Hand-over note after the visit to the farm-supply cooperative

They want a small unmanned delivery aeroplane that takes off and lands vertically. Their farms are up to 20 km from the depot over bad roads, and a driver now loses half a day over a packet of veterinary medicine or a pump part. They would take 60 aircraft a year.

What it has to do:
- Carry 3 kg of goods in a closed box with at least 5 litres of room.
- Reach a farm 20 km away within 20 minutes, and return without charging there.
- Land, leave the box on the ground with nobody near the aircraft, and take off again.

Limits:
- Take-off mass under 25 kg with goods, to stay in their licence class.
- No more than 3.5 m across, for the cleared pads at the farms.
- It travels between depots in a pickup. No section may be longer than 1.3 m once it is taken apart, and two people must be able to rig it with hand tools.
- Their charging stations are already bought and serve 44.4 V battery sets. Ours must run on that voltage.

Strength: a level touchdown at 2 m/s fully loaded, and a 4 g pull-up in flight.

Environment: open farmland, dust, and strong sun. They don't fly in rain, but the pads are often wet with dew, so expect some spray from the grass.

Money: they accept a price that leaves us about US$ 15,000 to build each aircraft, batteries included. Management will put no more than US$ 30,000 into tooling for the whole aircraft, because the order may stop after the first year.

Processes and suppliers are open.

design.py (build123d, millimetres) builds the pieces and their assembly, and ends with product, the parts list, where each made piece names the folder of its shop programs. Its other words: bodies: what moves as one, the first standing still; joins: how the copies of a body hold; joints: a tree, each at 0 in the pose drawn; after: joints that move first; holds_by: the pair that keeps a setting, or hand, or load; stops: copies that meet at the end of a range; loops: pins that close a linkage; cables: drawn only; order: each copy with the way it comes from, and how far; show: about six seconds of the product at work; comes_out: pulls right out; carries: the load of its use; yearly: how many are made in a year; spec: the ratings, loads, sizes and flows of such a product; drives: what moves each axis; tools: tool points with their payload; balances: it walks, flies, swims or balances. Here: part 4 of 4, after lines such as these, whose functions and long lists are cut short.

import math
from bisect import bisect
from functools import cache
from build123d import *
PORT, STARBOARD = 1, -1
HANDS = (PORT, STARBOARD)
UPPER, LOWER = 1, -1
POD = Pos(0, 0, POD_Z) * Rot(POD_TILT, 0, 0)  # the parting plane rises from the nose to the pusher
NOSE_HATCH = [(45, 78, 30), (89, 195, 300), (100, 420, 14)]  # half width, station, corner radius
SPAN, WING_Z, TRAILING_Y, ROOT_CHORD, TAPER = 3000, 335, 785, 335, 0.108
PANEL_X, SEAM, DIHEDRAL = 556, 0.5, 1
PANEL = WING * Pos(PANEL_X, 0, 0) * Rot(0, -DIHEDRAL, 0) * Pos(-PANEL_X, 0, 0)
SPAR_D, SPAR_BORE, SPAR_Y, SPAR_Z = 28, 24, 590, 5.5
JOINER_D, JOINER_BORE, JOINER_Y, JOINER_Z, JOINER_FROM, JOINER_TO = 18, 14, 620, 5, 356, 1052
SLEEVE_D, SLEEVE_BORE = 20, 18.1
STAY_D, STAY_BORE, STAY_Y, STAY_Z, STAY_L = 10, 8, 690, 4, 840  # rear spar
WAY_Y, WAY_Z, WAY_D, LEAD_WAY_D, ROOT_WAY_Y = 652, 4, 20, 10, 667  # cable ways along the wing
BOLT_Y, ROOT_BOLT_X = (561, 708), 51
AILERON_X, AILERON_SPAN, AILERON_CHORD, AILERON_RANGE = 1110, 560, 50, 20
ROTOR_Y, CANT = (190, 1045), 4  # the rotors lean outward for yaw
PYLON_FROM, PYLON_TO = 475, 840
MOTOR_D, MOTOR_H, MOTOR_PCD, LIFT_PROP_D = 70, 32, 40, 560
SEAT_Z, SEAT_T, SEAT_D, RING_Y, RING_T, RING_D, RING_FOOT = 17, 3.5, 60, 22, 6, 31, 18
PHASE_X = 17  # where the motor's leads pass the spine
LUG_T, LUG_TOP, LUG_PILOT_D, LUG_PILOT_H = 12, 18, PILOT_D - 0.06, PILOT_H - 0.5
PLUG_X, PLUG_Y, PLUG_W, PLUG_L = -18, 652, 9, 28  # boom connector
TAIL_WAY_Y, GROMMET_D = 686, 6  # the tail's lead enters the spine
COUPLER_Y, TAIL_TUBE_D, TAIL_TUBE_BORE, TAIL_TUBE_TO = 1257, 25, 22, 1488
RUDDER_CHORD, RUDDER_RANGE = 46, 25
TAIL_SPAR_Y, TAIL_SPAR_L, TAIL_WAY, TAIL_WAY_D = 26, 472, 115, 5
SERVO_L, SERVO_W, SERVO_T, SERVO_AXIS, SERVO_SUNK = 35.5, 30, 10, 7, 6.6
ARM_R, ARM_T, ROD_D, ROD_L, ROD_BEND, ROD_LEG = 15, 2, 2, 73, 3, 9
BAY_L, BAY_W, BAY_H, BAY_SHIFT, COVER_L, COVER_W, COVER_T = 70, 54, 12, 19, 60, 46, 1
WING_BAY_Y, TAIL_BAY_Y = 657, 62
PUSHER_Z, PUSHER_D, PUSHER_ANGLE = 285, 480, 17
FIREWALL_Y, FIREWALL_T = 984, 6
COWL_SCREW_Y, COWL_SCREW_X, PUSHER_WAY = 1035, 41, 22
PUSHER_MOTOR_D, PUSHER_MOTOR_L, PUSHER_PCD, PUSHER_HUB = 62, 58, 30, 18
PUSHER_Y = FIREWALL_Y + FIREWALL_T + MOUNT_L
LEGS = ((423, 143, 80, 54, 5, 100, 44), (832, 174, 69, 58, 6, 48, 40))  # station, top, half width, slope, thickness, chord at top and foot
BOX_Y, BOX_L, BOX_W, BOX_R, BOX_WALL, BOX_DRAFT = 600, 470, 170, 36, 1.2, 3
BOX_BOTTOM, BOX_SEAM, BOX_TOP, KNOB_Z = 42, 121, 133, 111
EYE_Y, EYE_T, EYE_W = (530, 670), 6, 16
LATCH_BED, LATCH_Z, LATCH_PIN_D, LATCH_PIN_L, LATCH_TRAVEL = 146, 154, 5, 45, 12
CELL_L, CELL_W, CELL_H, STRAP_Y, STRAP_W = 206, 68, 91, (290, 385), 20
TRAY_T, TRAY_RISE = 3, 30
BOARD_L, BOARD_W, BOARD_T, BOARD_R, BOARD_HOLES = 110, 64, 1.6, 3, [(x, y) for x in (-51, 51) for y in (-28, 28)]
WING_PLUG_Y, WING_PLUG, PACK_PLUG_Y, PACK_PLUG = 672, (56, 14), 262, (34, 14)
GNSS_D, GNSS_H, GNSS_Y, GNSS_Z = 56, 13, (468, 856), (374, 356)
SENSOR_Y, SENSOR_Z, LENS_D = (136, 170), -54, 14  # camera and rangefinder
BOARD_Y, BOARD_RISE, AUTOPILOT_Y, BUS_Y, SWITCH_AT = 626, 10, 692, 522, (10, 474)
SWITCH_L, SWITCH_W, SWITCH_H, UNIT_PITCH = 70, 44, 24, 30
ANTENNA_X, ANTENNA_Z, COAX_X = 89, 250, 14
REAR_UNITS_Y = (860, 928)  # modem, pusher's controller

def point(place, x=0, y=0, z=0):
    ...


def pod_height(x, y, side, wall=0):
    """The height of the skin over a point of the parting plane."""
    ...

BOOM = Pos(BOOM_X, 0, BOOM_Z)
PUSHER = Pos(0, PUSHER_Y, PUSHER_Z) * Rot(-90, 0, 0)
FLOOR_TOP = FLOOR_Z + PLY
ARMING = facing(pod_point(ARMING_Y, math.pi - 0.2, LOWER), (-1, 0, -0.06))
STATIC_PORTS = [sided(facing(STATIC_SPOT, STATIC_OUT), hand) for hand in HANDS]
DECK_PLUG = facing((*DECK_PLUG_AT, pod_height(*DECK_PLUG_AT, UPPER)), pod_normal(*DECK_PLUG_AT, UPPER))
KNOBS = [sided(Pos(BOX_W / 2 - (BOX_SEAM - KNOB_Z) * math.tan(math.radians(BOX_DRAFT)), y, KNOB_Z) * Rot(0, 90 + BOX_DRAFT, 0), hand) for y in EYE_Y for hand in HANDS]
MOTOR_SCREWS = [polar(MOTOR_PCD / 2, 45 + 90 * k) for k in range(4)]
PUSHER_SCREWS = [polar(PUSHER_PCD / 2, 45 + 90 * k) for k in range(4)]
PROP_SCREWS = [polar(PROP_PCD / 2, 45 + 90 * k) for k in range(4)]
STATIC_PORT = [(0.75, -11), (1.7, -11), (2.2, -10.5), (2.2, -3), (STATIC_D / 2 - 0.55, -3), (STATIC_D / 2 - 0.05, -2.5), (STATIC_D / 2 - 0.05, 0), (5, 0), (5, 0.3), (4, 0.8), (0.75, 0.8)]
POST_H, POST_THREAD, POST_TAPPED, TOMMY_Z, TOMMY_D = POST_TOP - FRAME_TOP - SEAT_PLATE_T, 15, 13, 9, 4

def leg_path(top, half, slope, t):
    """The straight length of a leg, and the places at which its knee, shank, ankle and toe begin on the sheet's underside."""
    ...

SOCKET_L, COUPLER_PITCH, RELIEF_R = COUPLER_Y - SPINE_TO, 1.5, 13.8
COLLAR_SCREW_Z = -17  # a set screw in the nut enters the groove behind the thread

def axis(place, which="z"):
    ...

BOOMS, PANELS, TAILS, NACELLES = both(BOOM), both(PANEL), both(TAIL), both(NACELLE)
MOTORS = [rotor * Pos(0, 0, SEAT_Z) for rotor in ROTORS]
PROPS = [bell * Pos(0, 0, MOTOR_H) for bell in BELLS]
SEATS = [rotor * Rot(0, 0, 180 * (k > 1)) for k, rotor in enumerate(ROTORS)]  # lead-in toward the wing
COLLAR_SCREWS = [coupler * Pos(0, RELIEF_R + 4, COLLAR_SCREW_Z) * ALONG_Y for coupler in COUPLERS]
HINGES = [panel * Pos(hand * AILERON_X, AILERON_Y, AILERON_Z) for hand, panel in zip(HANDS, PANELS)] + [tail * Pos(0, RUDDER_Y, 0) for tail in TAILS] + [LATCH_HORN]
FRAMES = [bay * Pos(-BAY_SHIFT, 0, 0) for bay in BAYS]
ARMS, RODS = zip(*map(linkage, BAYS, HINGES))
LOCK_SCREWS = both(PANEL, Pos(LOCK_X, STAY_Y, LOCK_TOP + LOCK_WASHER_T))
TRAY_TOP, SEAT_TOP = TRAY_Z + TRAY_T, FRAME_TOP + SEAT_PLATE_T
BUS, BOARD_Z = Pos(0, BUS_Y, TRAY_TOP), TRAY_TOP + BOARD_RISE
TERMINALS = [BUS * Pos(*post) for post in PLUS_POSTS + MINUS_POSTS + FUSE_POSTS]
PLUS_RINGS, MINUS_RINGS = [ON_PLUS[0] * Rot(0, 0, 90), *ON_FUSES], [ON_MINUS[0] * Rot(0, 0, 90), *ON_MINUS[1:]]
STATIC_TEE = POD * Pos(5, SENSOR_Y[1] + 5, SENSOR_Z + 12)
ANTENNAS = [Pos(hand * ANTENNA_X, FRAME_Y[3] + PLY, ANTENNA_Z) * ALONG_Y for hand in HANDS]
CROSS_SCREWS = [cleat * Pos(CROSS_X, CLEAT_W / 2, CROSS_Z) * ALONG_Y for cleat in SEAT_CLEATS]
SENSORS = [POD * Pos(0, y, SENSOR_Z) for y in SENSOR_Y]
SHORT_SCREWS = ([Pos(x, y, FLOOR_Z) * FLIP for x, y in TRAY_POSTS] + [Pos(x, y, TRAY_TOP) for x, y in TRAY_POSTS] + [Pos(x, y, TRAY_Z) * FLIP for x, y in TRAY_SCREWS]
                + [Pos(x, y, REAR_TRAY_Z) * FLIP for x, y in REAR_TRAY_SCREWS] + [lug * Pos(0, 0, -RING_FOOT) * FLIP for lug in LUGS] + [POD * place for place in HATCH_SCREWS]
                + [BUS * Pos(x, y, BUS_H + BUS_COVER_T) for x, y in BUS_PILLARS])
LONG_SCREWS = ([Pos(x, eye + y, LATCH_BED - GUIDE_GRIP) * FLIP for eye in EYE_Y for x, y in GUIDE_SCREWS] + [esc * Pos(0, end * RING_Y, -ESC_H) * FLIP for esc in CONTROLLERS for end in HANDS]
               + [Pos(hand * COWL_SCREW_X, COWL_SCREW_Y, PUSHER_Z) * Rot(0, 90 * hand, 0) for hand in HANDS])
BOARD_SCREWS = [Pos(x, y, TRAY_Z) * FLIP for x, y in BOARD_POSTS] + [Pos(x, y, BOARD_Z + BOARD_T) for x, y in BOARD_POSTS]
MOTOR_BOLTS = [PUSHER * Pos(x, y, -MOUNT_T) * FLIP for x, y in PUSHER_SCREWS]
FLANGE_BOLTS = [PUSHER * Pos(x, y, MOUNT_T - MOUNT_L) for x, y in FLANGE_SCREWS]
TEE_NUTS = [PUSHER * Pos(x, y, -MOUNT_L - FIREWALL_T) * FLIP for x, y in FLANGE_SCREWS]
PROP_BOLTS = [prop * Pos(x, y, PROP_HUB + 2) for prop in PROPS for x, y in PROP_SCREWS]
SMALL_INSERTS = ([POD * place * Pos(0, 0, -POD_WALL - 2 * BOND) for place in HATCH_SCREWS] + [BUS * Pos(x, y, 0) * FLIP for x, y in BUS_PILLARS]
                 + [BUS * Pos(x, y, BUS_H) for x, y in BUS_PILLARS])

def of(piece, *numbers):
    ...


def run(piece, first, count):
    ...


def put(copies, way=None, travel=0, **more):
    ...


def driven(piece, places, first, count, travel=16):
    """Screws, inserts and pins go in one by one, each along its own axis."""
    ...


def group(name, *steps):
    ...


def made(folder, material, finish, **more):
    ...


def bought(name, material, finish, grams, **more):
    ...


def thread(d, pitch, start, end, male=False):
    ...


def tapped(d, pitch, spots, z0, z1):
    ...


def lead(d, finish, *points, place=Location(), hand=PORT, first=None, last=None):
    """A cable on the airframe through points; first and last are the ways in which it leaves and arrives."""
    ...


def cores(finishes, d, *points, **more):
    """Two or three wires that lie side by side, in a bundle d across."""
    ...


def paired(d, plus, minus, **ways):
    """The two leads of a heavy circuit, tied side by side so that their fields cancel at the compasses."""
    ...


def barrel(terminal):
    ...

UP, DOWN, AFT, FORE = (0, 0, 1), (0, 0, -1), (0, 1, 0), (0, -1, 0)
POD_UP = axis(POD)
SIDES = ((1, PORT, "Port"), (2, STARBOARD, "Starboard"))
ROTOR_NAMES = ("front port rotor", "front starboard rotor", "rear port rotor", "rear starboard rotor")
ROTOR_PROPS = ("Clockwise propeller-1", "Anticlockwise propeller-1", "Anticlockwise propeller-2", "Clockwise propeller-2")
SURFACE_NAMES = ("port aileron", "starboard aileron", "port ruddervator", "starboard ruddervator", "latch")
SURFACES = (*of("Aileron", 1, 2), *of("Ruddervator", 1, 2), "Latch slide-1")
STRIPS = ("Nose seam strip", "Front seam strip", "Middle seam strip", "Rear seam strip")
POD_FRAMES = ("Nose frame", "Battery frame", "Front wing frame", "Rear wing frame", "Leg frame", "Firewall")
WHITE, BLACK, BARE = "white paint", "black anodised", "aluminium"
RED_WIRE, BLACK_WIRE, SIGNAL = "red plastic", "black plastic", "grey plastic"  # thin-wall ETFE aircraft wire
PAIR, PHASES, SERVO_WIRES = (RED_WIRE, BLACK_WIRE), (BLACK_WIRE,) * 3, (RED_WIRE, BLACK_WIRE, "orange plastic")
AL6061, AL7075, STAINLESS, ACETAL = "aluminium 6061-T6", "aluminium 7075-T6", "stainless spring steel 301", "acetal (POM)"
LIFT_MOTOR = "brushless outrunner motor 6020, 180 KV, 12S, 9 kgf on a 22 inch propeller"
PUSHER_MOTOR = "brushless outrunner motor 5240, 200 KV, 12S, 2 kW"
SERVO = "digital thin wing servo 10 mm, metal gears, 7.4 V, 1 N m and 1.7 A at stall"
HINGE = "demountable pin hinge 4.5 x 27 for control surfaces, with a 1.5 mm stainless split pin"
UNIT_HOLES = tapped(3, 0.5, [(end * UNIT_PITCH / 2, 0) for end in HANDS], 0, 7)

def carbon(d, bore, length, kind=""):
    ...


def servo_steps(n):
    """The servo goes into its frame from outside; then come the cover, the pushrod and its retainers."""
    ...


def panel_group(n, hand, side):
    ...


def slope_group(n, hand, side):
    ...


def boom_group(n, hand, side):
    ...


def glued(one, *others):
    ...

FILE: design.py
def side_joins(n, hand, side):
    panel, skins = (f"Root rib-{n}", f"{side} panel core-1"), (f"{side} upper skin-1", f"{side} lower skin-1")
    centre = (f"{side} centre core-1", f"Sleeve rib-{n}", f"{side} boom rib-1")
    tail = (f"Tail core-{n}", f"{side} tail socket-1", "Tail top-1")
    return [
        *(join for strip_name in STRIPS for join in glued(f"{strip_name}-{n}", "Pod tub-1", "Pod deck-1")),
        *(join for holder in ("Centre spar-1", "Centre upper skin-1", "Centre lower skin-1", f"Joiner sleeve-{n}") for join in glued(holder, *centre)),
        *glued(centre[2], f"Front hardpoint-{n + 2}", f"Rear hardpoint-{n + 2}", f"Boom socket-{n}", f"Aileron socket-{n}"),
        *glued("Centre block-1", f"Front hardpoint-{n}", f"Rear hardpoint-{n}"),
        *(join for skin in skins for join in glued(skin, *panel, f"Wing false spar-{n}")), *glued(skins[1], skins[0], f"Servo frame-{n}"),
        *glued(f"Rear spar-{n}", *panel, f"Lock pin-{n}"), *glued(f"Joiner-{n}", *panel), *glued(*panel, f"Aileron plug-{n}"),
        *glued(f"Wing false spar-{n}", panel[1], *run("Hinge fork", 3 * n - 2, 3)),
        *glued(f"Tail false spar-{n}", tail[0], f"Tail outer skin-{n}", f"Tail inner skin-{n}", *run("Hinge fork", 3 * n + 4, 3)),
        *glued(f"{side} spine-1", f"{side} pylon-1", f"Front nacelle-{n}", f"Rear nacelle-{n}", *of("Boom lug", n, n + 2), *of("Motor seat", n, n + 2), f"Coupler socket-{n}"),
        *glued(f"{side} pylon-1", f"Boom plug-{n}", f"Front nacelle-{n}", f"Rear nacelle-{n}", *of("Boom lug", n, n + 2)),
        *glued(f"Front nacelle-{n}", f"Motor seat-{n}"), *glued(f"Rear nacelle-{n}", f"Motor seat-{n + 2}", f"Coupler socket-{n}"),
        *glued(f"Coupler socket-{n}", f"Tail receptacle-{n}"), *glued(f"Coupler plug-{n}", f"Tail plug-{n}"), *glued(f"Tail tube-{n}", f"Coupler plug-{n}", f"{side} tail socket-1"),
        *glued(f"Tail spar-{n}", *tail), *(join for skin in ("outer", "inner") for join in glued(f"Tail {skin} skin-{n}", *tail)),
        *glued(f"Tail inner skin-{n}", f"Tail outer skin-{n}", f"Servo frame-{n + 2}")]

def side_cables(n, hand, side):
    boom, nacelle_at, tail, panel = BOOMS[n - 1], NACELLES[n - 1], TAILS[n - 1], PANELS[n - 1]
    local = lambda frame, there, *p: tuple(hand * v if i == 0 else v for i, v in enumerate(point(frame.inverse() * there, hand * p[0], *p[1:])))
    on_nacelle = lambda *p: local(boom, nacelle_at, *p)
    on_tail = lambda *p: local(boom, tail, *p)
    servo_x, plug_back = AILERON_X * hand - BAY_SHIFT - 22, (PLUG_X, PLUG_Y + PLUG_L / 2)
    to_aileron = [(servo_x - 30, WAY_Y + 0.5, 3)] if hand == PORT else [(-1078, 651, 4), (-1120, 640, 9), (-1168, 635, 6), (-1183, 646, 2), (-1170, WING_BAY_Y, -1.4)]
    to_tail = [(-35, TAIL_WAY, 0), (-52, TAIL_WAY - 0.5, 0), (-66, 102, 0), (-67, 75, -2), (-55, TAIL_BAY_Y, -2)] if hand == PORT else [(86, TAIL_WAY, 0), (76, TAIL_WAY - 0.5, 0), (66, 102, 0), (67, 75, -2), (55, TAIL_BAY_Y, -2)]
    plus, minus = barrel(PLUS_RINGS[3 - n]), barrel(MINUS_RINGS[3 - n])
    rise = lambda x: [(x, 610, 252), (x, 646, 262), (x, 667, 279), (x, WING_PLUG_Y, 298)]
    slack = [(PHASE_X, 0, SEAT_Z), (PHASE_X, 0.5, 11), (20.5, 13, 4), (20, 28, 6), (18.5, 40, 8), (18, 47, 5), (18, 49.5, -1.5), (18.5, 46.5, -8), (20, 39, -11), (21, 20, -11), (14.5, 0, -14)]  # lets the controller hang out of the nacelle
    return [
        *paired(5, [plus, *rise(10 * hand - 2.6)], [minus, (minus.X, 583, 242), *rise(10 * hand + 2.6)], first=AFT, last=UP),
        lead(10, BLACK_WIRE, (28, 669, 337), (ROOT_BOLT_X, ROOT_WAY_Y - 2, 337.5), (100, ROOT_WAY_Y - 3.5, 337.5), (500.5, WAY_Y - 2.3, 337.5), hand=hand, first=(1, 0, 0), last=(1, 0, 0)),
        lead(4, SIGNAL, (28, 675, 342), (ROOT_BOLT_X, ROOT_WAY_Y + 4.5, 342), (100, ROOT_WAY_Y + 3, 342), (500.5, WAY_Y + 4.3, 342), hand=hand, first=(1, 0, 0), last=(1, 0, 0)),
        lead(2, BLACK_WIRE, point(ANTENNAS[0], z=2), (62, 778, 256), (COAX_X, REAR_UNITS_Y[0] - 38, 259), hand=hand, first=AFT, last=AFT),  # coaxial
        lead(4.4, "clear", point(POD * STATIC_PORTS[n - 1], z=STATIC_PORT[0][1]), point(STATIC_TEE, 10 * hand, 0, 3.5), first=-axis(POD * STATIC_PORTS[n - 1]), last=(-hand, 0, 0)),  # static hose
        *cores(SERVO_WIRES, 3, (509.5, WAY_Y, 339), (545, WAY_Y, 338.8), hand=hand),
        *cores(SERVO_WIRES, 3, (hand * 568.5, WAY_Y, WAY_Z), (hand * 941, WAY_Y, WAY_Z), *to_aileron, (servo_x, WING_BAY_Y, -1.4), place=panel, last=(1, 0, 0)),
        lead(6, BLACK_WIRE, (PLUG_X, PLUG_Y - PLUG_L / 2, 7), (-18, 600, 0), (-15.5, BOLT_Y[0], -12), (-7, 515, -15), (0, PYLON_FROM, -15.5), on_nacelle(0, 400, -16.1), on_nacelle(0, 300, -16.2),
             on_nacelle(-8, 255, -14.5), on_nacelle(-14.5, ROTOR_Y[0] + 32, -12), place=boom, hand=hand, first=FORE, last=FORE),
        lead(6, BLACK_WIRE, (*plug_back, 12), (-16, BOLT_Y[1], 13), (-9, 775, 14.5), (0, PYLON_TO, 15.9), on_nacelle(0, 885, 16.4), on_nacelle(-10, 935, 13), on_nacelle(-17, 975, -1),
             on_nacelle(-14.5, ROTOR_Y[1] - 32, -12), place=boom, hand=hand, first=AFT, last=AFT),
        *(wire for seat in SEATS[n - 1::2] for wire in cores(PHASES, 5, *slack, place=seat, first=DOWN, last=FORE)),
        *cores(SERVO_WIRES, 3, (*plug_back, 5), (-20, 679, 1.5), (-15.5, TAIL_WAY_Y - 0.3, 0), (-12, TAIL_WAY_Y, 0), (-8.5, TAIL_WAY_Y + 0.3, 0), (-2, 695, 0), (0, 740, 0), (0, COUPLER_Y - 38.5, 0), place=boom, hand=hand, first=AFT),
        *cores(SERVO_WIRES, 3, (0, COUPLER_Y - 6.4, 0), (0, TAIL_TUBE_TO - 30, 0), (0, TAIL_TUBE_TO - 6, 0), on_tail(240, TAIL_WAY, 0), on_tail(200, TAIL_WAY, 0), on_tail(110, TAIL_WAY, 0), on_tail(100, TAIL_WAY, 0), *(on_tail(*p) for p in to_tail),
             on_tail(-hand * (BAY_SHIFT + 22), TAIL_BAY_Y, -2), place=boom, hand=hand)]


PLUG_BACK, PLUG_Z, BOARD_TOP, PILOT_TOP = PACK_PLUG_Y + PACK_PLUG[1] / 2, FLOOR_TOP + CELL_H + 12, BOARD_Z + BOARD_T, TRAY_TOP + 25
SWITCH_IN, SWITCH_OUT = ([(SWITCH_AT[0] + end * SWITCH_L / 2, SWITCH_AT[1] + pole * 3.4, 228) for pole in (1, -1)] for end in HANDS)
BOARD_PLUGS = {"battery": (46, 607), "autopilot": (-29.5, 651), "latch": (-4, 651), "servos": (21.5, 651)}
LATCH_MOVERS = ("Latch slide-1", *of("Latch pin", 1, 2), "Horn-5")
LATCH_LINKAGE = ("Pushrod-5", *of("Rod retainer", 9, 10), "Servo arm-5")

product = {
    "name": "Lift-plus-cruise delivery drone",
    "yearly": 60,
    "balances": True,
    "pieces": {
        **{name: made(name.lower().replace(" ", "_"), "ASA", WHITE) for name in (
            "Pod tub", "Pod deck", "Cargo tub", "Cargo lid", "Centre upper skin", "Centre lower skin", "Port upper skin", "Port lower skin",
            "Starboard upper skin", "Starboard lower skin", "Tail outer skin", "Tail inner skin", "Servo cover", "Inlet baffle")},
        **{name: made(name.lower().replace(" ", "_"), "PA12", WHITE) for name in (
            "Nose hatch", "Rear hatch", "Wing fairing", "Cowl", "Belly holder", "Leg saddle", "Port pylon", "Starboard pylon", "Front nacelle", "Rear nacelle", "Port tail socket", "Starboard tail socket", "Tail top")},
        **{name: made(name.lower().replace(" ", "_"), "PA12", "light grey plastic") for name in (
            "Nose hatch lip", "Rear hatch lip", "Sensor bracket", "Centre block", "Port boom rib", "Starboard boom rib", "Servo frame", "Bus base", "Bus cover", "Cleat", "Tray shoe",
            "Latch plate", *STRIPS)},
        **{name: made(name.lower().replace(" ", "_"), "plywood", "plywood") for name in (
            *POD_FRAMES, "Floor", "Avionics tray", "Wing seat", "Root rib")},
        **{name: made(name.lower().replace(" ", "_"), "foam", "light grey foam") for name in (
            "Port centre core", "Starboard centre core", "Port panel core", "Starboard panel core", "Tail core")},
        "Sleeve rib": made("sleeve_rib", AL6061, BLACK),
        "Aileron": made("aileron", "spruce", WHITE),
        "Ruddervator": made("ruddervator", "spruce", WHITE),
        "Wing false spar": made("wing_false_spar", "spruce", WHITE),
        "Tail false spar": made("tail_false_spar", "spruce", WHITE),
        "Front legs": made("front_legs", AL7075, WHITE),
        "Rear legs": made("rear_legs", AL7075, WHITE),
        "Rear tray": made("rear_tray", AL6061, BARE),
        "Horn": made("horn", AL6061, BLACK),
        "Pushrod": made("pushrod", STAINLESS, "stainless steel"),
        "Pitot nose": made("pitot_nose", AL6061, BARE),
        "Static port": made("static_port", AL6061, WHITE),
        "Seat cleat": made("seat_cleat", AL6061, BARE),
        "Wing post": made("wing_post", AL7075, BARE, threads=[thread(8, 1.25, (0, 0, -18), (0, 0, POST_THREAD - 18), True), thread(5, 0.8, (0, 0, POST_H + 9.5), (0, 0, POST_H + 9.5 - POST_TAPPED))]),
        "Front hardpoint": made("front_hardpoint", AL6061, BARE),
        "Rear hardpoint": made("rear_hardpoint", AL6061, BARE),
        "Lock pin": made("lock_pin", AL7075, BARE),
        "Port spine": made("port_spine", AL7075, BARE),
        "Starboard spine": made("starboard_spine", AL7075, BARE),
        "Boom lug": made("boom_lug", AL6061, BARE, threads=[thread(5, 0.8, (0, 0, LUG_TOP + 9.5), (0, 0, 13))]),
        "Motor seat": made("motor_seat", AL6061, BLACK),
        "Coupler socket": made("coupler_socket", AL7075, BLACK, threads=[thread(30, COUPLER_PITCH, (0, 0, 0), (0, 0, -15), True)]),
        "Coupler plug": made("coupler_plug", AL7075, BLACK),
        "Coupler nut": made("coupler_nut", AL7075, BLACK, threads=[thread(30, COUPLER_PITCH, (0, 0, -21), (0, 0, 0)), thread(3, 0.5, (0, 18, COLLAR_SCREW_Z), (0, 15, COLLAR_SCREW_Z))]),
        "Pusher mount": made("pusher_mount", AL6061, BLACK),
        "Cargo hanger": made("cargo_hanger", AL6061, BARE),
        "Latch guide": made("latch_guide", ACETAL, "black plastic"),
        "Latch slide": made("latch_slide", AL6061, BARE),
        "Bus bar": made("bus_bar", "copper", "tin"),
        "Autopilot pad": made("autopilot_pad", "foam", "dark grey foam"),
        "Inlet filter": made("inlet_filter", "foam", "dark grey foam"),
        "Power board": made("power_board", "FR4", "green plastic"),
        "Centre spar": carbon(SPAR_D, SPAR_BORE, 2 * PANEL_X - 10.4, ", roll-wrapped, half its plies at 45 degrees"),
        "Joiner sleeve": carbon(SLEEVE_D, SLEEVE_BORE, PANEL_X - JOINER_FROM, ", telescoping grade, bore +0.05/-0"),
        "Joiner": carbon(JOINER_D, JOINER_BORE, JOINER_TO - JOINER_FROM, ", ground outside +0/-0.05"),
        "Rear spar": carbon(STAY_D, STAY_BORE, STAY_L),
        "Tail spar": carbon(STAY_D, STAY_BORE, TAIL_SPAR_L),
        "Tail tube": carbon(TAIL_TUBE_D, TAIL_TUBE_BORE, TAIL_TUBE_TO - COUPLER_Y - 4),
        "Lift motor base": bought(LIFT_MOTOR, "aluminium", BLACK, 50, threads=tapped(4, 0.7, MOTOR_SCREWS, 0, 6)),
        "Lift motor stator": bought(LIFT_MOTOR, "electrical steel and copper", "copper", 160),
        "Lift motor bearing": bought(LIFT_MOTOR, "steel", "steel", 9),
        "Lift motor bell": bought(LIFT_MOTOR, "aluminium, steel and magnets", BLACK, 110, threads=tapped(3, 0.5, PROP_SCREWS, MOTOR_H, MOTOR_H - 5)),
        "Pusher motor base": bought(PUSHER_MOTOR, "aluminium", BLACK, 60, threads=tapped(4, 0.7, PUSHER_SCREWS, 0, 6)),
        "Pusher motor stator": bought(PUSHER_MOTOR, "electrical steel and copper", "copper", 290),
        "Pusher motor bearing": bought(PUSHER_MOTOR, "steel", "steel", 9),
        "Pusher motor bell": bought(PUSHER_MOTOR, "aluminium, steel and magnets", BLACK, 190, threads=[thread(8, 1.25, (0, 0, PUSHER_MOTOR_L + 32), (0, 0, PUSHER_MOTOR_L + 14), True)]),
        "Clockwise propeller": bought("carbon propeller 22 x 7.4 inch, clockwise", "carbon fibre", "#26262e plastic", 58),
        "Anticlockwise propeller": bought("carbon propeller 22 x 7.4 inch, anticlockwise", "carbon fibre", "#26262e plastic", 58),
        "Propeller plate": bought("propeller cover plate 26 x 2, four M3 on 18", "aluminium", BLACK, 3),
        "Pusher propeller": bought("varnished beech pusher propeller 19 x 10 inch", "beech", "beech", 70),
        "Pusher washer": bought("propeller washer 30 x 8.2 x 3", "aluminium", BLACK, 5),
        "Lift controller": bought("brushless motor controller 12S 80 A, potted to IP55, with heat sink and motor socket", "aluminium", BLACK, 52),
        "Pusher controller": bought("brushless motor controller 12S 80 A, cased", "aluminium", BLACK, 85, threads=UNIT_HOLES),
        "Servo case": bought(SERVO, "aluminium", "#b02020 plastic", 26),
        "Servo arm": bought(SERVO, "steel", "black plastic", 2),
        "Rod retainer": bought("push-on retaining washer for 2 mm rod", "spring steel", "stainless steel", 0.1),
        "Hinge fork": bought(HINGE, "nylon", "white plastic", 0.5),
        "Hinge tongue": bought(HINGE, "nylon", "white plastic", 0.3),
        "Eye bush": bought("wrapped composite bush 6 x 8 x 6", "mild steel strip with sintered bronze and PTFE lining", "tin-plated steel", 0.99),
        "Deck plug": bought("hole plug 10 mm, domed head 13, panel 0.8 to 3.2", "pa66", "white plastic", 0.44),
        "Static tee": bought("hose tee for 3 mm bore", "nylon", "white plastic", 0.5),
        "Antenna": bought("self-adhesive wideband dipole antenna 96 x 12, 698 to 2700 MHz, with SMA lead", "FR4", "black plastic", 9),
        "Branch fuse": bought("bolt-down MIDI fuse 58 V 80 A slow-blow, carries 120 A for 90 s", "copper and nylon", "white plastic", 4),
        "Battery": bought("hard-case lithium polymer battery pack 6S 22.2 V 22 Ah 25C with protection board and thermistor", "ABS", "dark blue plastic", 2650),
        "Battery plug": bought("anti-spark battery plug with 8 mm contacts, 2 poles, 150 A, 300 A for 10 s", "nylon", "yellow plastic", 28),
        "Battery strap": bought("hook-and-loop battery strap 20 x 650 with buckle", "fabric", "black fabric", 14),
        "Main switch": bought("solid-state main switch 100 V 300 A, 500 A for 10 s, with heat sink, current sensor, fuse and auxiliary output", "aluminium", BLACK, 200, threads=UNIT_HOLES),
        "Arming switch": bought("latching arming switch 12 mm, IP67, 24 V 1 A", "stainless steel", "red plastic", 9, threads=[thread(12, 0.75, (0, 0, 0), (0, 0, -10), True)]),
        "Arming switch nut": bought("panel nut M12 x 0.75", "brass", "nickel", 1, threads=[thread(12, 0.75, (0, 0, 0), (0, 0, 2.5))]),
        "Ring terminal": bought("ring terminal M5 for 10 to 6 AWG", "copper", "tin", 4),
        "Autopilot": bought("autopilot with three inertial units and barometers, 5 V 3 W", "aluminium", "orange plastic", 75),
        "Radio": bought("LTE and 900 MHz telemetry radio with remote identification, 5 V 5 W", "aluminium", "dark grey plastic", 60, threads=UNIT_HOLES),
        "Camera": bought("landing camera module, 5 V 1 W", "ABS", "black plastic", 14),
        "Rangefinder": bought("laser rangefinder 50 m, 5 V 0.5 W", "ABS", "black plastic", 12),
        "Airspeed sensor": bought("differential pressure airspeed sensor, 5 V", "ABS", "black plastic", 6),
        "Box sensor": bought("reflective optical proximity sensor, 1 to 10 mm, 5 V", "PBT", "orange plastic", 6),
        "Satellite receiver": bought("satellite navigation receiver with compass, 5 V 0.5 W", "ASA", "white plastic", 40),
        "Wing plug": bought("blind-mate plug, 4 poles 120 A and 20 signal pins of 5 A", "nylon", "black plastic", 28),
        "Wing socket": bought("blind-mate socket, 4 poles 120 A and 20 signal pins of 5 A", "nylon", "black plastic", 22),
        "Boom plug": bought("blind-mate plug, 2 poles 120 A and 6 signal pins of 5 A", "nylon", "yellow plastic", 12),
        "Boom socket": bought("blind-mate socket, 2 poles 120 A and 6 signal pins of 5 A", "nylon", "yellow plastic", 12),
        "Aileron plug": bought("servo plug, 3 pins, 5 A", "nylon", "green plastic", 2),
        "Aileron socket": bought("servo socket, 3 pins, 5 A", "nylon", "green plastic", 2),
        "Tail plug": bought("round plug insert 16 mm, 3 rings, 5 A", "nylon", "black plastic", 4),
        "Tail receptacle": bought("round socket insert 16 mm, 3 rings, 5 A", "nylon", "black plastic", 4),
        "Cargo knob": bought("knurled thumb screw M3 x 10, low, head 12 x 2.5", "stainless steel 303", "blackened steel", 2.6, threads=[thread(3, 0.5, (0, 0, 0), (0, 0, -10), True)]),
        "Tray standoff": bought("hexagon standoff M3 x 30, female-female, 5.5 across flats, brass", "brass", "brass", 5.9, threads=tapped(3, 0.5, [(0, 0)], 0, 8) + tapped(3, 0.5, [(0, 0)], TRAY_RISE, TRAY_RISE - 8)),
        "Board standoff": bought(f"hexagon standoff M3 x {BOARD_RISE}, female-female, 5.5 across flats, brass", "brass", "brass", 1.8, threads=tapped(3, 0.5, [(0, 0)], 0, 5) + tapped(3, 0.5, [(0, 0)], BOARD_RISE, 5)),
        "Tee nut": bought("tee nut M4 x 5.5", "steel", "zinc steel", 2, threads=tapped(4, 0.7, [(0, 0)], 1, -5.5)),
        **{name: {"bought": size, "finish": "stainless steel"} for name, size in (
            ("Latch pin", "ISO2338 5x45"), ("Lock washer", "ISO7089 M4"), ("Servo screw", "TAPPING 2.2x6.5"), ("Propeller screw", "ISO4762 M3x14"), ("Washer", "ISO7089 M8"),
            ("Terminal screw", "ISO7380 M5x12"), ("Short screw", "ISO7380 M3x8"), ("Long screw", "ISO7380 M3x12"), ("Board screw", "ISO7380 M3x6"), ("Motor screw", "ISO4762 M4x8"),
            ("Mount screw", "ISO4762 M4x10"), ("Leg screw", "ISO10642 M4x14"), ("Lock screw", "ISO4762 M4x25"), ("Collar screw", "ISO4026 M3x4"), ("Lift motor screw", "ISO7380 M4x8"),
            ("Rear leg screw", "ISO7380 M4x16"), ("Leg nut", "ISO10511 M4"), ("Latch plate screw", "ISO7380 M4x8"), ("Cleat screw", "ISO7380 M4x12"),
            ("Front wing screw", "ISO4762 M5x30"), ("Rear wing screw", "ISO4762 M5x25"), ("Seat screw", "ISO7380 M5x16"), ("Rear tray screw", "ISO7380 M5x10"))},
        "Wedge washer": bought("pair of wedge-locking washers M5, 5.4 x 9 x 1.8", "stainless steel 316", "stainless steel", 0.5),
        "Seat washer": bought("large washer M5, ISO 7093, 5.3 x 15 x 1.2", "stainless steel", "stainless steel", 1.5),
        "Grommet": bought("rubber grommet for a 6 mm hole, 6 x 4, 1.5 mm panel", "rubber", "black rubber", 0.2, flexible=True),
        "Cleat insert": {"bought": "INSERT M5x7"},
        "Lock nut": {"bought": "ISO7040 M8", "finish": "blackened steel"},
        "Terminal insert": bought("flanged heat-set insert M5 x 8, flange 10 x 1", "brass", "brass", 1.1, threads=tapped(5, 0.8, [(0, 0)], 0, -8)),
        "Insert M4": {"bought": "INSERT M4x5"},
        "Insert M3": {"bought": "INSERT M3x4"},
    },
    "bodies": {
        "frame": ["Pod tub-1"],
        **{name: [f"Lift motor bell-{k}", ROTOR_PROPS[k - 1], f"Propeller plate-{k}", *run("Propeller screw", 4 * k - 3, 4)] for k, name in enumerate(ROTOR_NAMES, 1)},
        "pusher": ["Pusher motor bell-1", "Pusher propeller-1", "Pusher washer-1", "Lock nut-1"],
        **{name: [SURFACES[k - 1], f"Horn-{k}", *(run("Hinge tongue", 3 * k - 2, 3) if k < 5 else of("Latch pin", 1, 2))] for k, name in enumerate(SURFACE_NAMES, 1)},
        **{f"{name} arm": of("Servo arm", k) for k, name in enumerate(SURFACE_NAMES, 1)},
        **{f"{name} rod": [f"Pushrod-{k}", *run("Rod retainer", 2 * k - 1, 2)] for k, name in enumerate(SURFACE_NAMES, 1)},
        "cargo box": ["Cargo tub-1", "Cargo lid-1", *of("Cargo hanger", 1, 2), *of("Eye bush", 1, 2), *run("Cargo knob", 1, 4)],
    },
    # Glue is epoxy on bare faces. Autopilot, pad, inlet filter, satellite receivers, antennas and sensors sit on double-sided tape and peel off
    # Each half of a blind-mate plug, the lock pins and the sleeves are glued while mated.
    # Knobs and hatch, lock and collar screws have a nylon patch; other machine screws with no wedge washer or lock nut take thread glue. Neither is drawn
    "joins": [
        *glued("Pitot nose-1", "Pod tub-1", "Pod deck-1"), *glued("Pod tub-1", "Pod deck-1", "Sensor bracket-1", "Belly holder-1", "Leg saddle-1", *(f"{name}-1" for name in POD_FRAMES)),
        *glued("Pod deck-1", "Nose hatch lip-1", "Rear hatch lip-1", *(f"{POD_FRAMES[k]}-1" for k in (1, 2, 3, 5))),
        *glued("Rear hatch-1", "Satellite receiver-2"), *glued("Wing fairing-1", "Centre upper skin-1", "Satellite receiver-1"),
        *glued("Floor-1", *(f"{name}-1" for name in POD_FRAMES[:4])), *glued("Latch plate-1", "Servo frame-5", "Box sensor-1"), *glued("Firewall-1", "Tray shoe-1"),
        *glued("Front wing frame-1", *of("Seat cleat", 1, 2)), *glued("Rear wing frame-1", *of("Seat cleat", 3, 4), *of("Antenna", 1, 2)), *glued("Leg frame-1", *of("Cleat", 1, 2)),
        *(join for port in of("Static port", 1, 2) for join in glued(port, "Pod tub-1")), *glued("Static tee-1", "Rangefinder-1"), ["Deck plug-1", "Pod deck-1", "snap"],
        *glued("Wing seat-1", "Wing plug-1"), *glued("Autopilot pad-1", "Avionics tray-1", "Autopilot-1"),
        *glued("Inlet filter-1", "Pod tub-1", "Inlet baffle-1"), *glued("Sensor bracket-1", "Camera-1", "Rangefinder-1"), *glued("Camera-1", "Airspeed sensor-1"), *glued("Cargo lid-1", *of("Cargo hanger", 1, 2)),
        *glued("Centre block-1", "Centre spar-1", "Centre upper skin-1", "Centre lower skin-1", "Wing socket-1"), *glued("Centre upper skin-1", "Centre lower skin-1"),
        *(join for side in SIDES for join in side_joins(*side)),
        *(join for k in range(1, 5) for join in glued(SURFACES[k - 1], f"Horn-{k}", *run("Hinge tongue", 3 * k - 2, 3))), *glued("Latch slide-1", "Horn-5"),
        *([pin, "Latch slide-1", "press"] for pin in of("Latch pin", 1, 2)),
        *([f"Rod retainer-{k}", f"Pushrod-{(k + 1) // 2}", "press"] for k in range(1, 11)),
        *([name, "Belly holder-1", "press"] for name in run("Insert M4", 1, 4)), *([f"Eye bush-{k}", f"Cargo hanger-{k}", "press"] for k in (1, 2)),
        *([f"Insert M3-{k}", ("Nose hatch lip-1", "Rear hatch lip-1", "Bus base-1", "Bus base-1")[(k - 1) // 2], "press"] for k in range(1, 9)),
        *([f"Cleat insert-{k}", f"Cleat-{k}", "press"] for k in (1, 2)),
        *([name, "Bus base-1", "press"] for name in run("Terminal insert", 1, len(TERMINALS))), *([name, "Firewall-1", "press"] for name in run("Tee nut", 1, 4)),
        *([strap, held, "tie"] for strap in of("Battery strap", 1, 2) for held in ("Floor-1", "Battery-1", "Battery-2")),
        *([f"Battery plug-{k}", f"Battery-{k}", "press"] for k in (1, 2)),
    ],
    "joints": [
        *({"name": name, "type": "hinge", "on": "frame", "moves": name, "at": motor.position, "axis": axis(motor)} for name, motor in zip(ROTOR_NAMES, MOTORS)),
        {"name": "pusher", "type": "hinge", "on": "frame", "moves": "pusher", "at": PUSHER.position, "axis": AFT},
        *({"name": name, "type": "hinge", "on": "frame", "moves": name, "at": hinge.position, "axis": axis(hinge, "x"), "range": [-reach, reach]}
          for name, hinge, reach in zip(SURFACE_NAMES, HINGES, (AILERON_RANGE, AILERON_RANGE, RUDDER_RANGE, RUDDER_RANGE))),
        {"name": "latch", "type": "slide", "on": "frame", "moves": "latch", "at": (0, EYE_Y[0], LATCH_Z), "axis": AFT, "range": [0, LATCH_TRAVEL]},
        *({"name": f"{name} arm", "type": "hinge", "on": "frame", "moves": f"{name} arm", "at": arm.position, "axis": axis(arm, "x")} for name, arm in zip(SURFACE_NAMES, ARMS)),
        *({"name": f"{name} rod", "type": "hinge", "on": f"{name} arm", "moves": f"{name} rod", "at": point(arm, z=-ARM_R), "axis": axis(arm, "x")} for name, arm in zip(SURFACE_NAMES, ARMS)),
        # The packed box is slid under the standing aircraft and lifted into the funnels. Freed, it drops to the ground, its eyes 13 mm under the aircraft: a slide
        {"name": "cargo drop", "type": "slide", "on": "frame", "moves": "cargo box", "at": (0, EYE_Y[0], LATCH_Z), "axis": DOWN, "range": [0, BOX_BOTTOM - 1],
         "after": {"latch": LATCH_TRAVEL}, "comes_out": True, "holds_by": ["Latch pin-1", "Eye bush-1"]},
    ],
    "loops": [{"between": [f"{name} rod", name], "at": point(hinge, z=-ARM_R), "axis": axis(hinge, "x")} for name, hinge in zip(SURFACE_NAMES, HINGES)],
    "stops": [{"joint": "latch", "at": at, "between": ["Latch slide-1", stop]} for at, stop in ((0, "Latch guide-1"), (LATCH_TRAVEL, "Latch plate-1"))],
    "drives": [
        *({"joint": name, "by": [f"Lift motor stator-{k}", f"Lift motor bell-{k}"], "rated": 1.8, "peak": 3, "speed": 6300 * 6} for k, name in enumerate(ROTOR_NAMES, 1)),
        {"joint": "pusher", "by": ["Pusher motor stator-1", "Pusher motor bell-1"], "rated": 1.6, "peak": 2.5, "speed": 7500 * 6},
        *({"joint": name, "by": [f"Servo case-{k}", f"Servo arm-{k}"], "rated": 0.35, "peak": 1, "speed": 400} for k, name in enumerate(SURFACE_NAMES[:4], 1)),
        {"joint": "latch", "by": ["Servo case-5", "Servo arm-5"], "rated": 23, "peak": 66, "speed": 100},
    ],
    "tools": [{"on": "Cargo tub-1", "at": (0, BOX_Y, (BOX_BOTTOM + BOX_SEAM) / 2), "payload_kg": 3}],
    "carries": [{"on": ["Cargo tub-1"], "newtons": 30}],
    # Rails. Two 6S packs in series give 44.4 V: 77 A in hover, and 278 A for seconds with all five motors at peak torque (56.5 A to each lift motor, 52 A to the pusher).
    # Pack plugs, main switch, bus bars (6 AWG, with slack enough to lay the plugs outside the hatch).
    # The arming switch (two wires) and the autopilot (six, with the current signal) each open the main switch, which stops all five motors.
    # Its fused auxiliary output stays on for the power board until the packs are unplugged.
    # Each boom, 113 A at peak: branch fuse, wing plug, trunk (2 x 8 AWG), boom plug, two leads (2 x 10 AWG and throttle), two 80 A controllers, three plugged phases to each lift motor.
    # Pusher: branch fuse, 2 x 10 AWG, 80 A controller, three phases to its motor. The motors have no encoder or brake: the controllers sense and brake them.
    # Power board: five converters of 5 A for up to 100 V in, each behind its own fuse. Two give 5 V to the autopilot (six wires, with the battery's voltage and the latch's signal),
    # which feeds radio, receivers, camera, rangefinder, airspeed and box sensors over their leads. The radio has a coaxial lead to each antenna.
    # Three give 7.4 V (22 AWG): to the two port and the two starboard servos (3.4 A at stall) by wing, aileron, boom and tail plugs, and to the latch's servo, which plugs into the board.
    "cables": [
        *paired(6.4, [(42, PLUG_BACK, PLUG_Z), (46, 298, PLUG_Z), (66, 335, PLUG_Z), (81.3, 378, 264), (81.3, 415, 236), (81.3, 444, 228), (71.5, 467.6, 228), SWITCH_IN[0]],
                [(-42, PLUG_BACK, PLUG_Z), (-31, 296, PLUG_Z), (0, 304, PLUG_Z), (36, 308, PLUG_Z), (60.5, 338.5, PLUG_Z), (74.7, 378, 264), (74.7, 415, 236), (74.7, 444, 228), (66.2, 462.3, 228), SWITCH_IN[1]],
                first=AFT, last=(-1, 0, 0)),
        lead(6.4, BLACK_WIRE, (28, PLUG_BACK, PLUG_Z), (0, PLUG_BACK + 28, PLUG_Z), (-28, PLUG_BACK, PLUG_Z), first=AFT, last=FORE),
        *paired(6.4, [SWITCH_OUT[0], (-50, 478, 228.5), (-66.5, 484.5, 231.3), (-74.5, 500, 237), (-68, 515.5, 243), barrel(PLUS_RINGS[0])],
                [SWITCH_OUT[1], (-51, 471.3, 228.5), (-72, 480, 230), (-81, 502, 232), (-69, 528, 233), barrel(MINUS_RINGS[0])], first=(-1, 0, 0), last=(1, 0, 0)),
        *paired(3.6, *([barrel(rings[3]), (33 + x, 602, 252), (40 + x, 665, 252), (42 + x, 727, 260), (18 + x, 830, 273), (2 + x, 893, 271)] for rings, x in ((PLUS_RINGS, 0), (MINUS_RINGS, 3.8))),
                first=AFT, last=AFT),
        *cores(PHASES, 7, (0, REAR_UNITS_Y[1] + 35, 268), (0, FIREWALL_Y + 3, 268), (0, PUSHER_Y, PUSHER_Z - PUSHER_WAY), first=AFT, last=AFT),
        *cores(PAIR, 4, (38, SWITCH_AT[1] + SWITCH_W / 2, 230), (49, 506, 232), (61, 520, 236), (62, 556, 244), (51, 586, 256), (46, 604, 246), (*BOARD_PLUGS["battery"], BOARD_TOP), first=AFT, last=DOWN),
        lead(3, SIGNAL, (34, 680, PILOT_TOP), (36, 660, 268), (40, 586, 276), (38, 510, 272), (37, 486, TRAY_TOP + SWITCH_H), first=UP, last=DOWN),
        *cores(PAIR, 3, point(POD * ARMING, z=-18), (-84, 508, 248), (-60, 500, 252), (-40, 492, 237), (SWITCH_OUT[0][0], 490, 232), first=(1, 0, 0), last=(1, 0, 0)),
        lead(4, SIGNAL, (*BOARD_PLUGS["autopilot"], BOARD_TOP), (*BOARD_PLUGS["autopilot"], PILOT_TOP), (-28, 668, PILOT_TOP + 17), (-26.5, 685, PILOT_TOP), first=UP, last=DOWN),
        *(wire for x in (-4, 4) for wire in cores(PAIR, 3, Vector(*BOARD_PLUGS["servos"], BOARD_TOP) + (x, 0, 0), (22 + x / 2, WING_PLUG_Y, 298), first=UP, last=UP)),
        lead(5, SIGNAL, (-18, 690, PILOT_TOP), (-22, WING_PLUG_Y, 298), first=UP, last=UP),
        lead(3, SIGNAL, (-15, AUTOPILOT_Y + 22, 232), (-8, 780, 252), (0, REAR_UNITS_Y[0] - 30, 260), first=AFT, last=AFT),
        lead(3, SIGNAL, (20, AUTOPILOT_Y + 22, 232), (28, 825, 259), (28, 875, 260), (18, 900, 260), first=AFT, last=(-1, 0.6, 0)),
        lead(3, SIGNAL, (0, AUTOPILOT_Y + 22, 234), (0, 790, 285), (0, 846, 322), (0, GNSS_Y[1], GNSS_Z[1] - 3), first=AFT, last=UP),
        lead(3, SIGNAL, (0, GNSS_Y[0], GNSS_Z[0] - 3), (0, GNSS_Y[0], 352), (4, 484, 339), (12.5, 521, 344), (12.5, 560, 353), (12.5, SPAR_Y, 357.3), (12.5, 630, 349), (12.5, 665, 343), first=DOWN, last=AFT),
        # The latch's two leads lie in a loop above the floor, so that its plate can be lowered
        *cores(SERVO_WIRES, 3, point(FRAMES[4], -22, 0, SERVO_SUNK), point(FRAMES[4], -36, 0, SERVO_SUNK), (-56, 634, 160), (-42, 638, 172), (-15, 638, 181), (26, 644, 197), (26, 668, 199), (-40, 668, 200),
               (-61, 665, 213), (-56, 655, 245), (-20, 645, 250), (-5, 650, 241), (*BOARD_PLUGS["latch"], BOARD_TOP), first=(-1, 0, 0), last=DOWN),
        lead(3, SIGNAL, (-33, EYE_Y[1], LATCH_BED + 6), (-46, 669, 154), (-54, 660, 163), (-46, 652, 172), (-30, 653, 174), (-5, 656, 181), (34, 660, 192), (34, 686, 194), (-40, 686, 197), (-62, 684, 213), (-56, 681, 228), (-42.5, 680, 232),
             first=(-1, 0, 0), last=(1, 0, 0)),
        lead(4, SIGNAL, (-34, 680, PILOT_TOP), (-36, 660, 268), (-48, 586, 274), (-74, 480, 272), (-78, 444, 272), (-80, 330, 255), (-77, 230, 225), (-52, 184, 203), point(SENSORS[1], -14, 0, 6),
             first=UP, last=(1, 0, 0)),
        lead(3, SIGNAL, (5, SENSOR_Y[1] - 13, SENSOR_Z + 6), (5, SENSOR_Y[0] + 12, SENSOR_Z + 6), place=POD),
        lead(2, SIGNAL, (-5, SENSOR_Y[1] - 8, SENSOR_Z + 12), (-5, SENSOR_Y[0] + 19, SENSOR_Z + 19), (-5, SENSOR_Y[0] + 10, SENSOR_Z + 19), place=POD, first=UP, last=FORE),
        lead(4.4, "clear", (0, 17.9, 0), (0, 70, -16), (0, SENSOR_Y[0] - 10, SENSOR_Z + 17), place=POD, first=AFT, last=AFT),  # pitot hose
        lead(4.4, "clear", (0, -10, 3.5), (0, SENSOR_Y[0] + 5 - SENSOR_Y[1], 3.5), place=STATIC_TEE),  # static hose
        *(cable for side in SIDES for cable in side_cables(*side)),
    ],
    "order": [
        group("floor", put(of("Floor")), put(run("Tray standoff", 1, 6), UP, 10), driven("Short screw", SHORT_SCREWS, 1, 6)),
        group("slide", put(of("Latch slide")), put(of("Latch pin", 1), FORE, 25), put(of("Latch pin", 2), AFT, 50), put(of("Horn", 5), UP, 15), put(of("Latch guide", 1, 2), FORE, 45)),
        group("latch", put(of("Latch plate")), put(["@slide"], UP, 25), driven("Long screw", LONG_SCREWS, 1, 4), put(of("Servo frame", 5) + of("Box sensor"), UP, 30), servo_steps(5)),
        group("bus", put(of("Bus base")), driven("Insert M3", SMALL_INSERTS, 5, 4), put(run("Terminal insert", 1, len(TERMINALS)), UP, 45), put(of("Bus bar", 1, 2), UP, 40),
              put(run("Ring terminal", 5, 4), UP, 40), put(of("Branch fuse", 1, 2, 3), UP, 20), put(run("Ring terminal", 1, 4), UP, 20),
              put(run("Wedge washer", 9, len(TERMINALS)), UP, 40), put(run("Terminal screw", 1, len(TERMINALS)), UP, 40),
              put(of("Bus cover"), UP, 10), driven("Short screw", SHORT_SCREWS, 29, 2)),
        group("tray", put(of("Avionics tray")), put(["@bus"], UP, 10), put(of("Main switch") + of("Autopilot pad") + run("Board standoff", 1, 4), UP, 10), driven("Short screw", SHORT_SCREWS, 13, 4),
              driven("Board screw", BOARD_SCREWS, 1, 4), put(of("Power board") + of("Autopilot"), UP, 25), driven("Board screw", BOARD_SCREWS, 5, 4)),
        group("rear tray", put(of("Rear tray")), put(of("Radio") + of("Pusher controller"), UP, 10), driven("Short screw", SHORT_SCREWS, 17, 4)),
        group("firewall", put(of("Firewall")), driven("Tee nut", TEE_NUTS, 1, 4), put(of("Tray shoe"), FORE, 10)),
        group("wing seat", put(of("Wing seat")), put(run("Wing post", 1, 4) + of("Wing plug"), UP, 25), put(run("Washer", 1, 4), DOWN, 15), put(run("Lock nut", 2, 4), DOWN, 15)),
        group("deck", put(of("Pod deck")), put(of("Nose hatch lip") + of("Rear hatch lip"), -POD_UP, 130), driven("Insert M3", SMALL_INSERTS, 1, 4), put(of("Deck plug"), axis(POD * DECK_PLUG), 15)),
        group("pusher", put(of("Pusher mount")), put([f"Pusher motor {part}-1" for part in ("base", "stator", "bell")] + of("Pusher motor bearing", 1, 2), AFT, 10),
              driven("Motor screw", MOTOR_BOLTS, 1, 4, 70)),
        group("centre wing", put(of("Centre block")), put(of("Centre spar"), (1, 0, 0), 620), put(of("Wing socket"), DOWN, 30),
              [step for n, hand, side in SIDES for step in (put(of("Sleeve rib", n), (hand, 0, 0), 210), put(of(f"{side} centre core"), UP, 50), put(of(f"{side} boom rib"), (hand, 0, 0), 70))],
              [put(of(name, n), axis(PANELS[n - 1], "x") * hand, travel) for n, hand, _ in SIDES for name, travel in (("Joiner sleeve", 210), ("Aileron socket", 15))],
              put(of("Boom socket", 1, 2), DOWN, 25), put(run("Front hardpoint", 1, 4) + run("Rear hardpoint", 1, 4), UP, 45),
              put(of("Centre lower skin"), DOWN, 30), put(of("Centre upper skin"), UP, 40), put(of("Wing fairing"), UP, 45), put(of("Satellite receiver", 1), UP, 10)),
        *(boom_group(*side) for side in SIDES), *(panel_group(*side) for side in SIDES),
        group("tail", put(of("Tail top")), *(slope_group(*side) for side in SIDES)),
        group("rear hatch", put(of("Rear hatch")), put(of("Satellite receiver", 2), UP, 10)),
        *(group(f"hanger {k}", put(of("Cargo hanger", k)), put(of("Eye bush", k), FORE, 10)) for k in (1, 2)),
        group("cargo box", put(of("Cargo lid")), [put([f"@hanger {k}"], DOWN, 50) for k in (1, 2)], put(of("Cargo tub"), DOWN, 25), driven("Cargo knob", KNOBS, 1, 4)),
        put(of("Pod tub")), put([f"{name}-1" for name in POD_FRAMES[:5]] + of("Sensor bracket") + of("Inlet filter"), POD_UP, 130), put(of("Inlet baffle"), POD_UP, 130), put(["@firewall"], POD_UP, 60),
        put(of("Camera") + of("Rangefinder"), POD_UP, 80), put(of("Airspeed sensor") + of("Static tee"), POD_UP, 60),
        *driven("Static port", [POD * port for port in STATIC_PORTS], 1, 2), *(put([f"{name}-{n}" for name in STRIPS], (-hand, 0, 0), 20) for n, hand, _ in SIDES),
        put(of("Arming switch"), axis(POD * ARMING), 25), put(of("Arming switch nut"), -axis(POD * ARMING), 25),
        put(of("Belly holder") + of("Leg saddle"), DOWN, 30), put(run("Insert M4", 1, 4), DOWN, 15),
        put(of("Leg nut", 1, 2, 5, 6), (-1, 0, 0), 20), put(of("Leg nut", 3, 4, 7, 8), (1, 0, 0), 20), put(of("Front legs") + of("Rear legs"), DOWN, 20),
        put(run("Leg screw", 1, 4) + run("Rear leg screw", 1, 4), DOWN, 20),
        put(["@floor"], UP, 140), put(run("Seat cleat", 1, 4) + of("Cleat", 1, 2), UP, 70), *driven("Cleat screw", CROSS_SCREWS, 1, 4), put(of("Cleat insert", 1, 2), UP, 10),
        put(of("Antenna", 1, 2), UP, 110), put(["@deck"], POD_UP, 90), put(of("Pitot nose"), -axis(POD, "y"), 25),
        put(["@latch"], DOWN, 40), put(run("Latch plate screw", 1, 4), DOWN, 15),
        # Both trays and the seat go in, and come out again, by the wing's opening
        put(["@rear tray"], path=[[0, -7, 0], [0, 0, 3], [0, -195, 0], [0, 0, 140]]), put(of("Rear tray screw", 1, 2), UP, 15),
        put(["@tray"], UP, 180), *driven("Short screw", SHORT_SCREWS, 7, 6),
        put(["@wing seat"], UP, 100), put(run("Seat washer", 1, 4), UP, 10), put(run("Seat screw", 1, 4), UP, 20),
        put(["@pusher"], AFT, 20), *driven("Mount screw", FLANGE_BOLTS, 1, 4), put(of("Cowl"), AFT, 150), *driven("Long screw", LONG_SCREWS, 13, 2),
        put(["@centre wing"], UP, 60), put(of("Wedge washer", 1, 2, 5, 6), UP, 10), put(of("Front wing screw", 1, 2) + of("Rear wing screw", 1, 2), UP, 35),
        *(put([f"@{side} boom"], DOWN, 60) for _, _, side in SIDES), put(of("Wedge washer", 3, 4, 7, 8), UP, 10), put(of("Front wing screw", 3, 4) + of("Rear wing screw", 3, 4), UP, 35),
        *(put([f"@{side} panel"], axis(PANELS[n - 1], "x") * hand, 210) for n, hand, side in SIDES), put(of("Lock washer", 1, 2), UP, 10), *driven("Lock screw", LOCK_SCREWS, 1, 2, 30),

        put(["@tail"], AFT, 35), *driven("Collar screw", COLLAR_SCREWS, 1, 2),
        *(step for k, prop in enumerate(PROPS, 1) for step in (put([ROTOR_PROPS[k - 1]], axis(prop), 15), put(of("Propeller plate", k), axis(prop), 10), *driven("Propeller screw", PROP_BOLTS, 4 * k - 3, 4))),
        put(of("Pusher propeller"), AFT, 35), put(of("Pusher washer"), AFT, 20), put(of("Lock nut", 1), AFT, 15),
        *(put(of("Battery", n), path=[[0, 0, 10], [0, -44, 0], [0, 0, 200]]) for n in (1, 2)), put(of("Battery strap", 1, 2), in_place="wound"),
        put(of("Battery plug", 1, 2), UP, 120),
        put(["@rear hatch"], POD_UP, 40),
        put(of("Nose hatch"), path=[[0, 12, 13], [0, 0, 90]], turn={"at": point(POD, 0, NOSE_HATCH[0][1], pod_height(0, NOSE_HATCH[0][1], UPPER)), "axis": (1, 0, 0), "angle": 0.6}),
        *driven("Short screw", SHORT_SCREWS, 25, 4),
        put(["@cargo box"], path=[[0, 0, 1 - BOX_BOTTOM], [0, -900, 0]], aside={name: (0, LATCH_TRAVEL, 0) for name in LATCH_MOVERS + LATCH_LINKAGE}),  # the servo has opened the latch
    ],
    "show": [
        {"move": {name: 1440 * way for name, way in zip(ROTOR_NAMES, (-1, 1, 1, -1))}, "seconds": 1.5, "steady": True},
        {"move": {"pusher": -720, "port aileron": AILERON_RANGE, "starboard aileron": -AILERON_RANGE, "port ruddervator": -RUDDER_RANGE, "starboard ruddervator": -RUDDER_RANGE}, "seconds": 0.8},
        {"move": {"pusher": -1440, "port aileron": -AILERON_RANGE, "starboard aileron": AILERON_RANGE, "port ruddervator": RUDDER_RANGE, "starboard ruddervator": RUDDER_RANGE}, "seconds": 0.8},
        {"move": {**{name: 2880 * way for name, way in zip(ROTOR_NAMES, (-1, 1, 1, -1))}, **{name: 0 for name in SURFACE_NAMES[:4]}}, "seconds": 1.5, "steady": True},
        {"move": {"latch": LATCH_TRAVEL}, "seconds": 0.6},
        {"move": {"cargo drop": BOX_BOTTOM - 1}, "seconds": 0.8},
    ],
    "spec": {
        "size": [SPAN, None, None],
        "grams": 17400,  # an estimate: 17 kg without cargo, and the empty box
        "volts": 44.4,
        "watts": 3400,
        "work": [{"drive": "latch arm", "by": "motor", "out": "latch", "travel": LATCH_TRAVEL, "newtons": 12, "rated": 350}],
        "loads": [  # full thrust, a pull-up at 4 g, and a level landing at 2 m/s; starboard is as port
            *({"on": f"Motor seat-{k}", "newtons": 93, "way": axis(MOTORS[k - 1]), "at": MOTORS[k - 1].position} for k in (1, 3)),
            {"on": "Pusher mount-1", "newtons": 100, "way": FORE, "at": PUSHER.position},
            {"on": "Joiner-1", "newtons": 175, "way": UP, "at": point(PANEL, 966, JOINER_Y, JOINER_Z)},
            {"on": "Port tail socket-1", "newtons": 60, "way": DOWN, "at": point(BOOM, y=TAIL_TUBE_TO - 20)},
            *({"on": name, "newtons": newtons, "way": UP, "at": (leg_path(*leg[1:5])[-1].position.X, leg[0], 0)} for name, leg, newtons in zip(("Front legs-1", "Rear legs-1"), LEGS, (860, 590))),
            {"on": "Cargo hanger-1", "newtons": 70, "way": DOWN, "at": (0, EYE_Y[0], BOX_TOP - 5)}],
    },
}
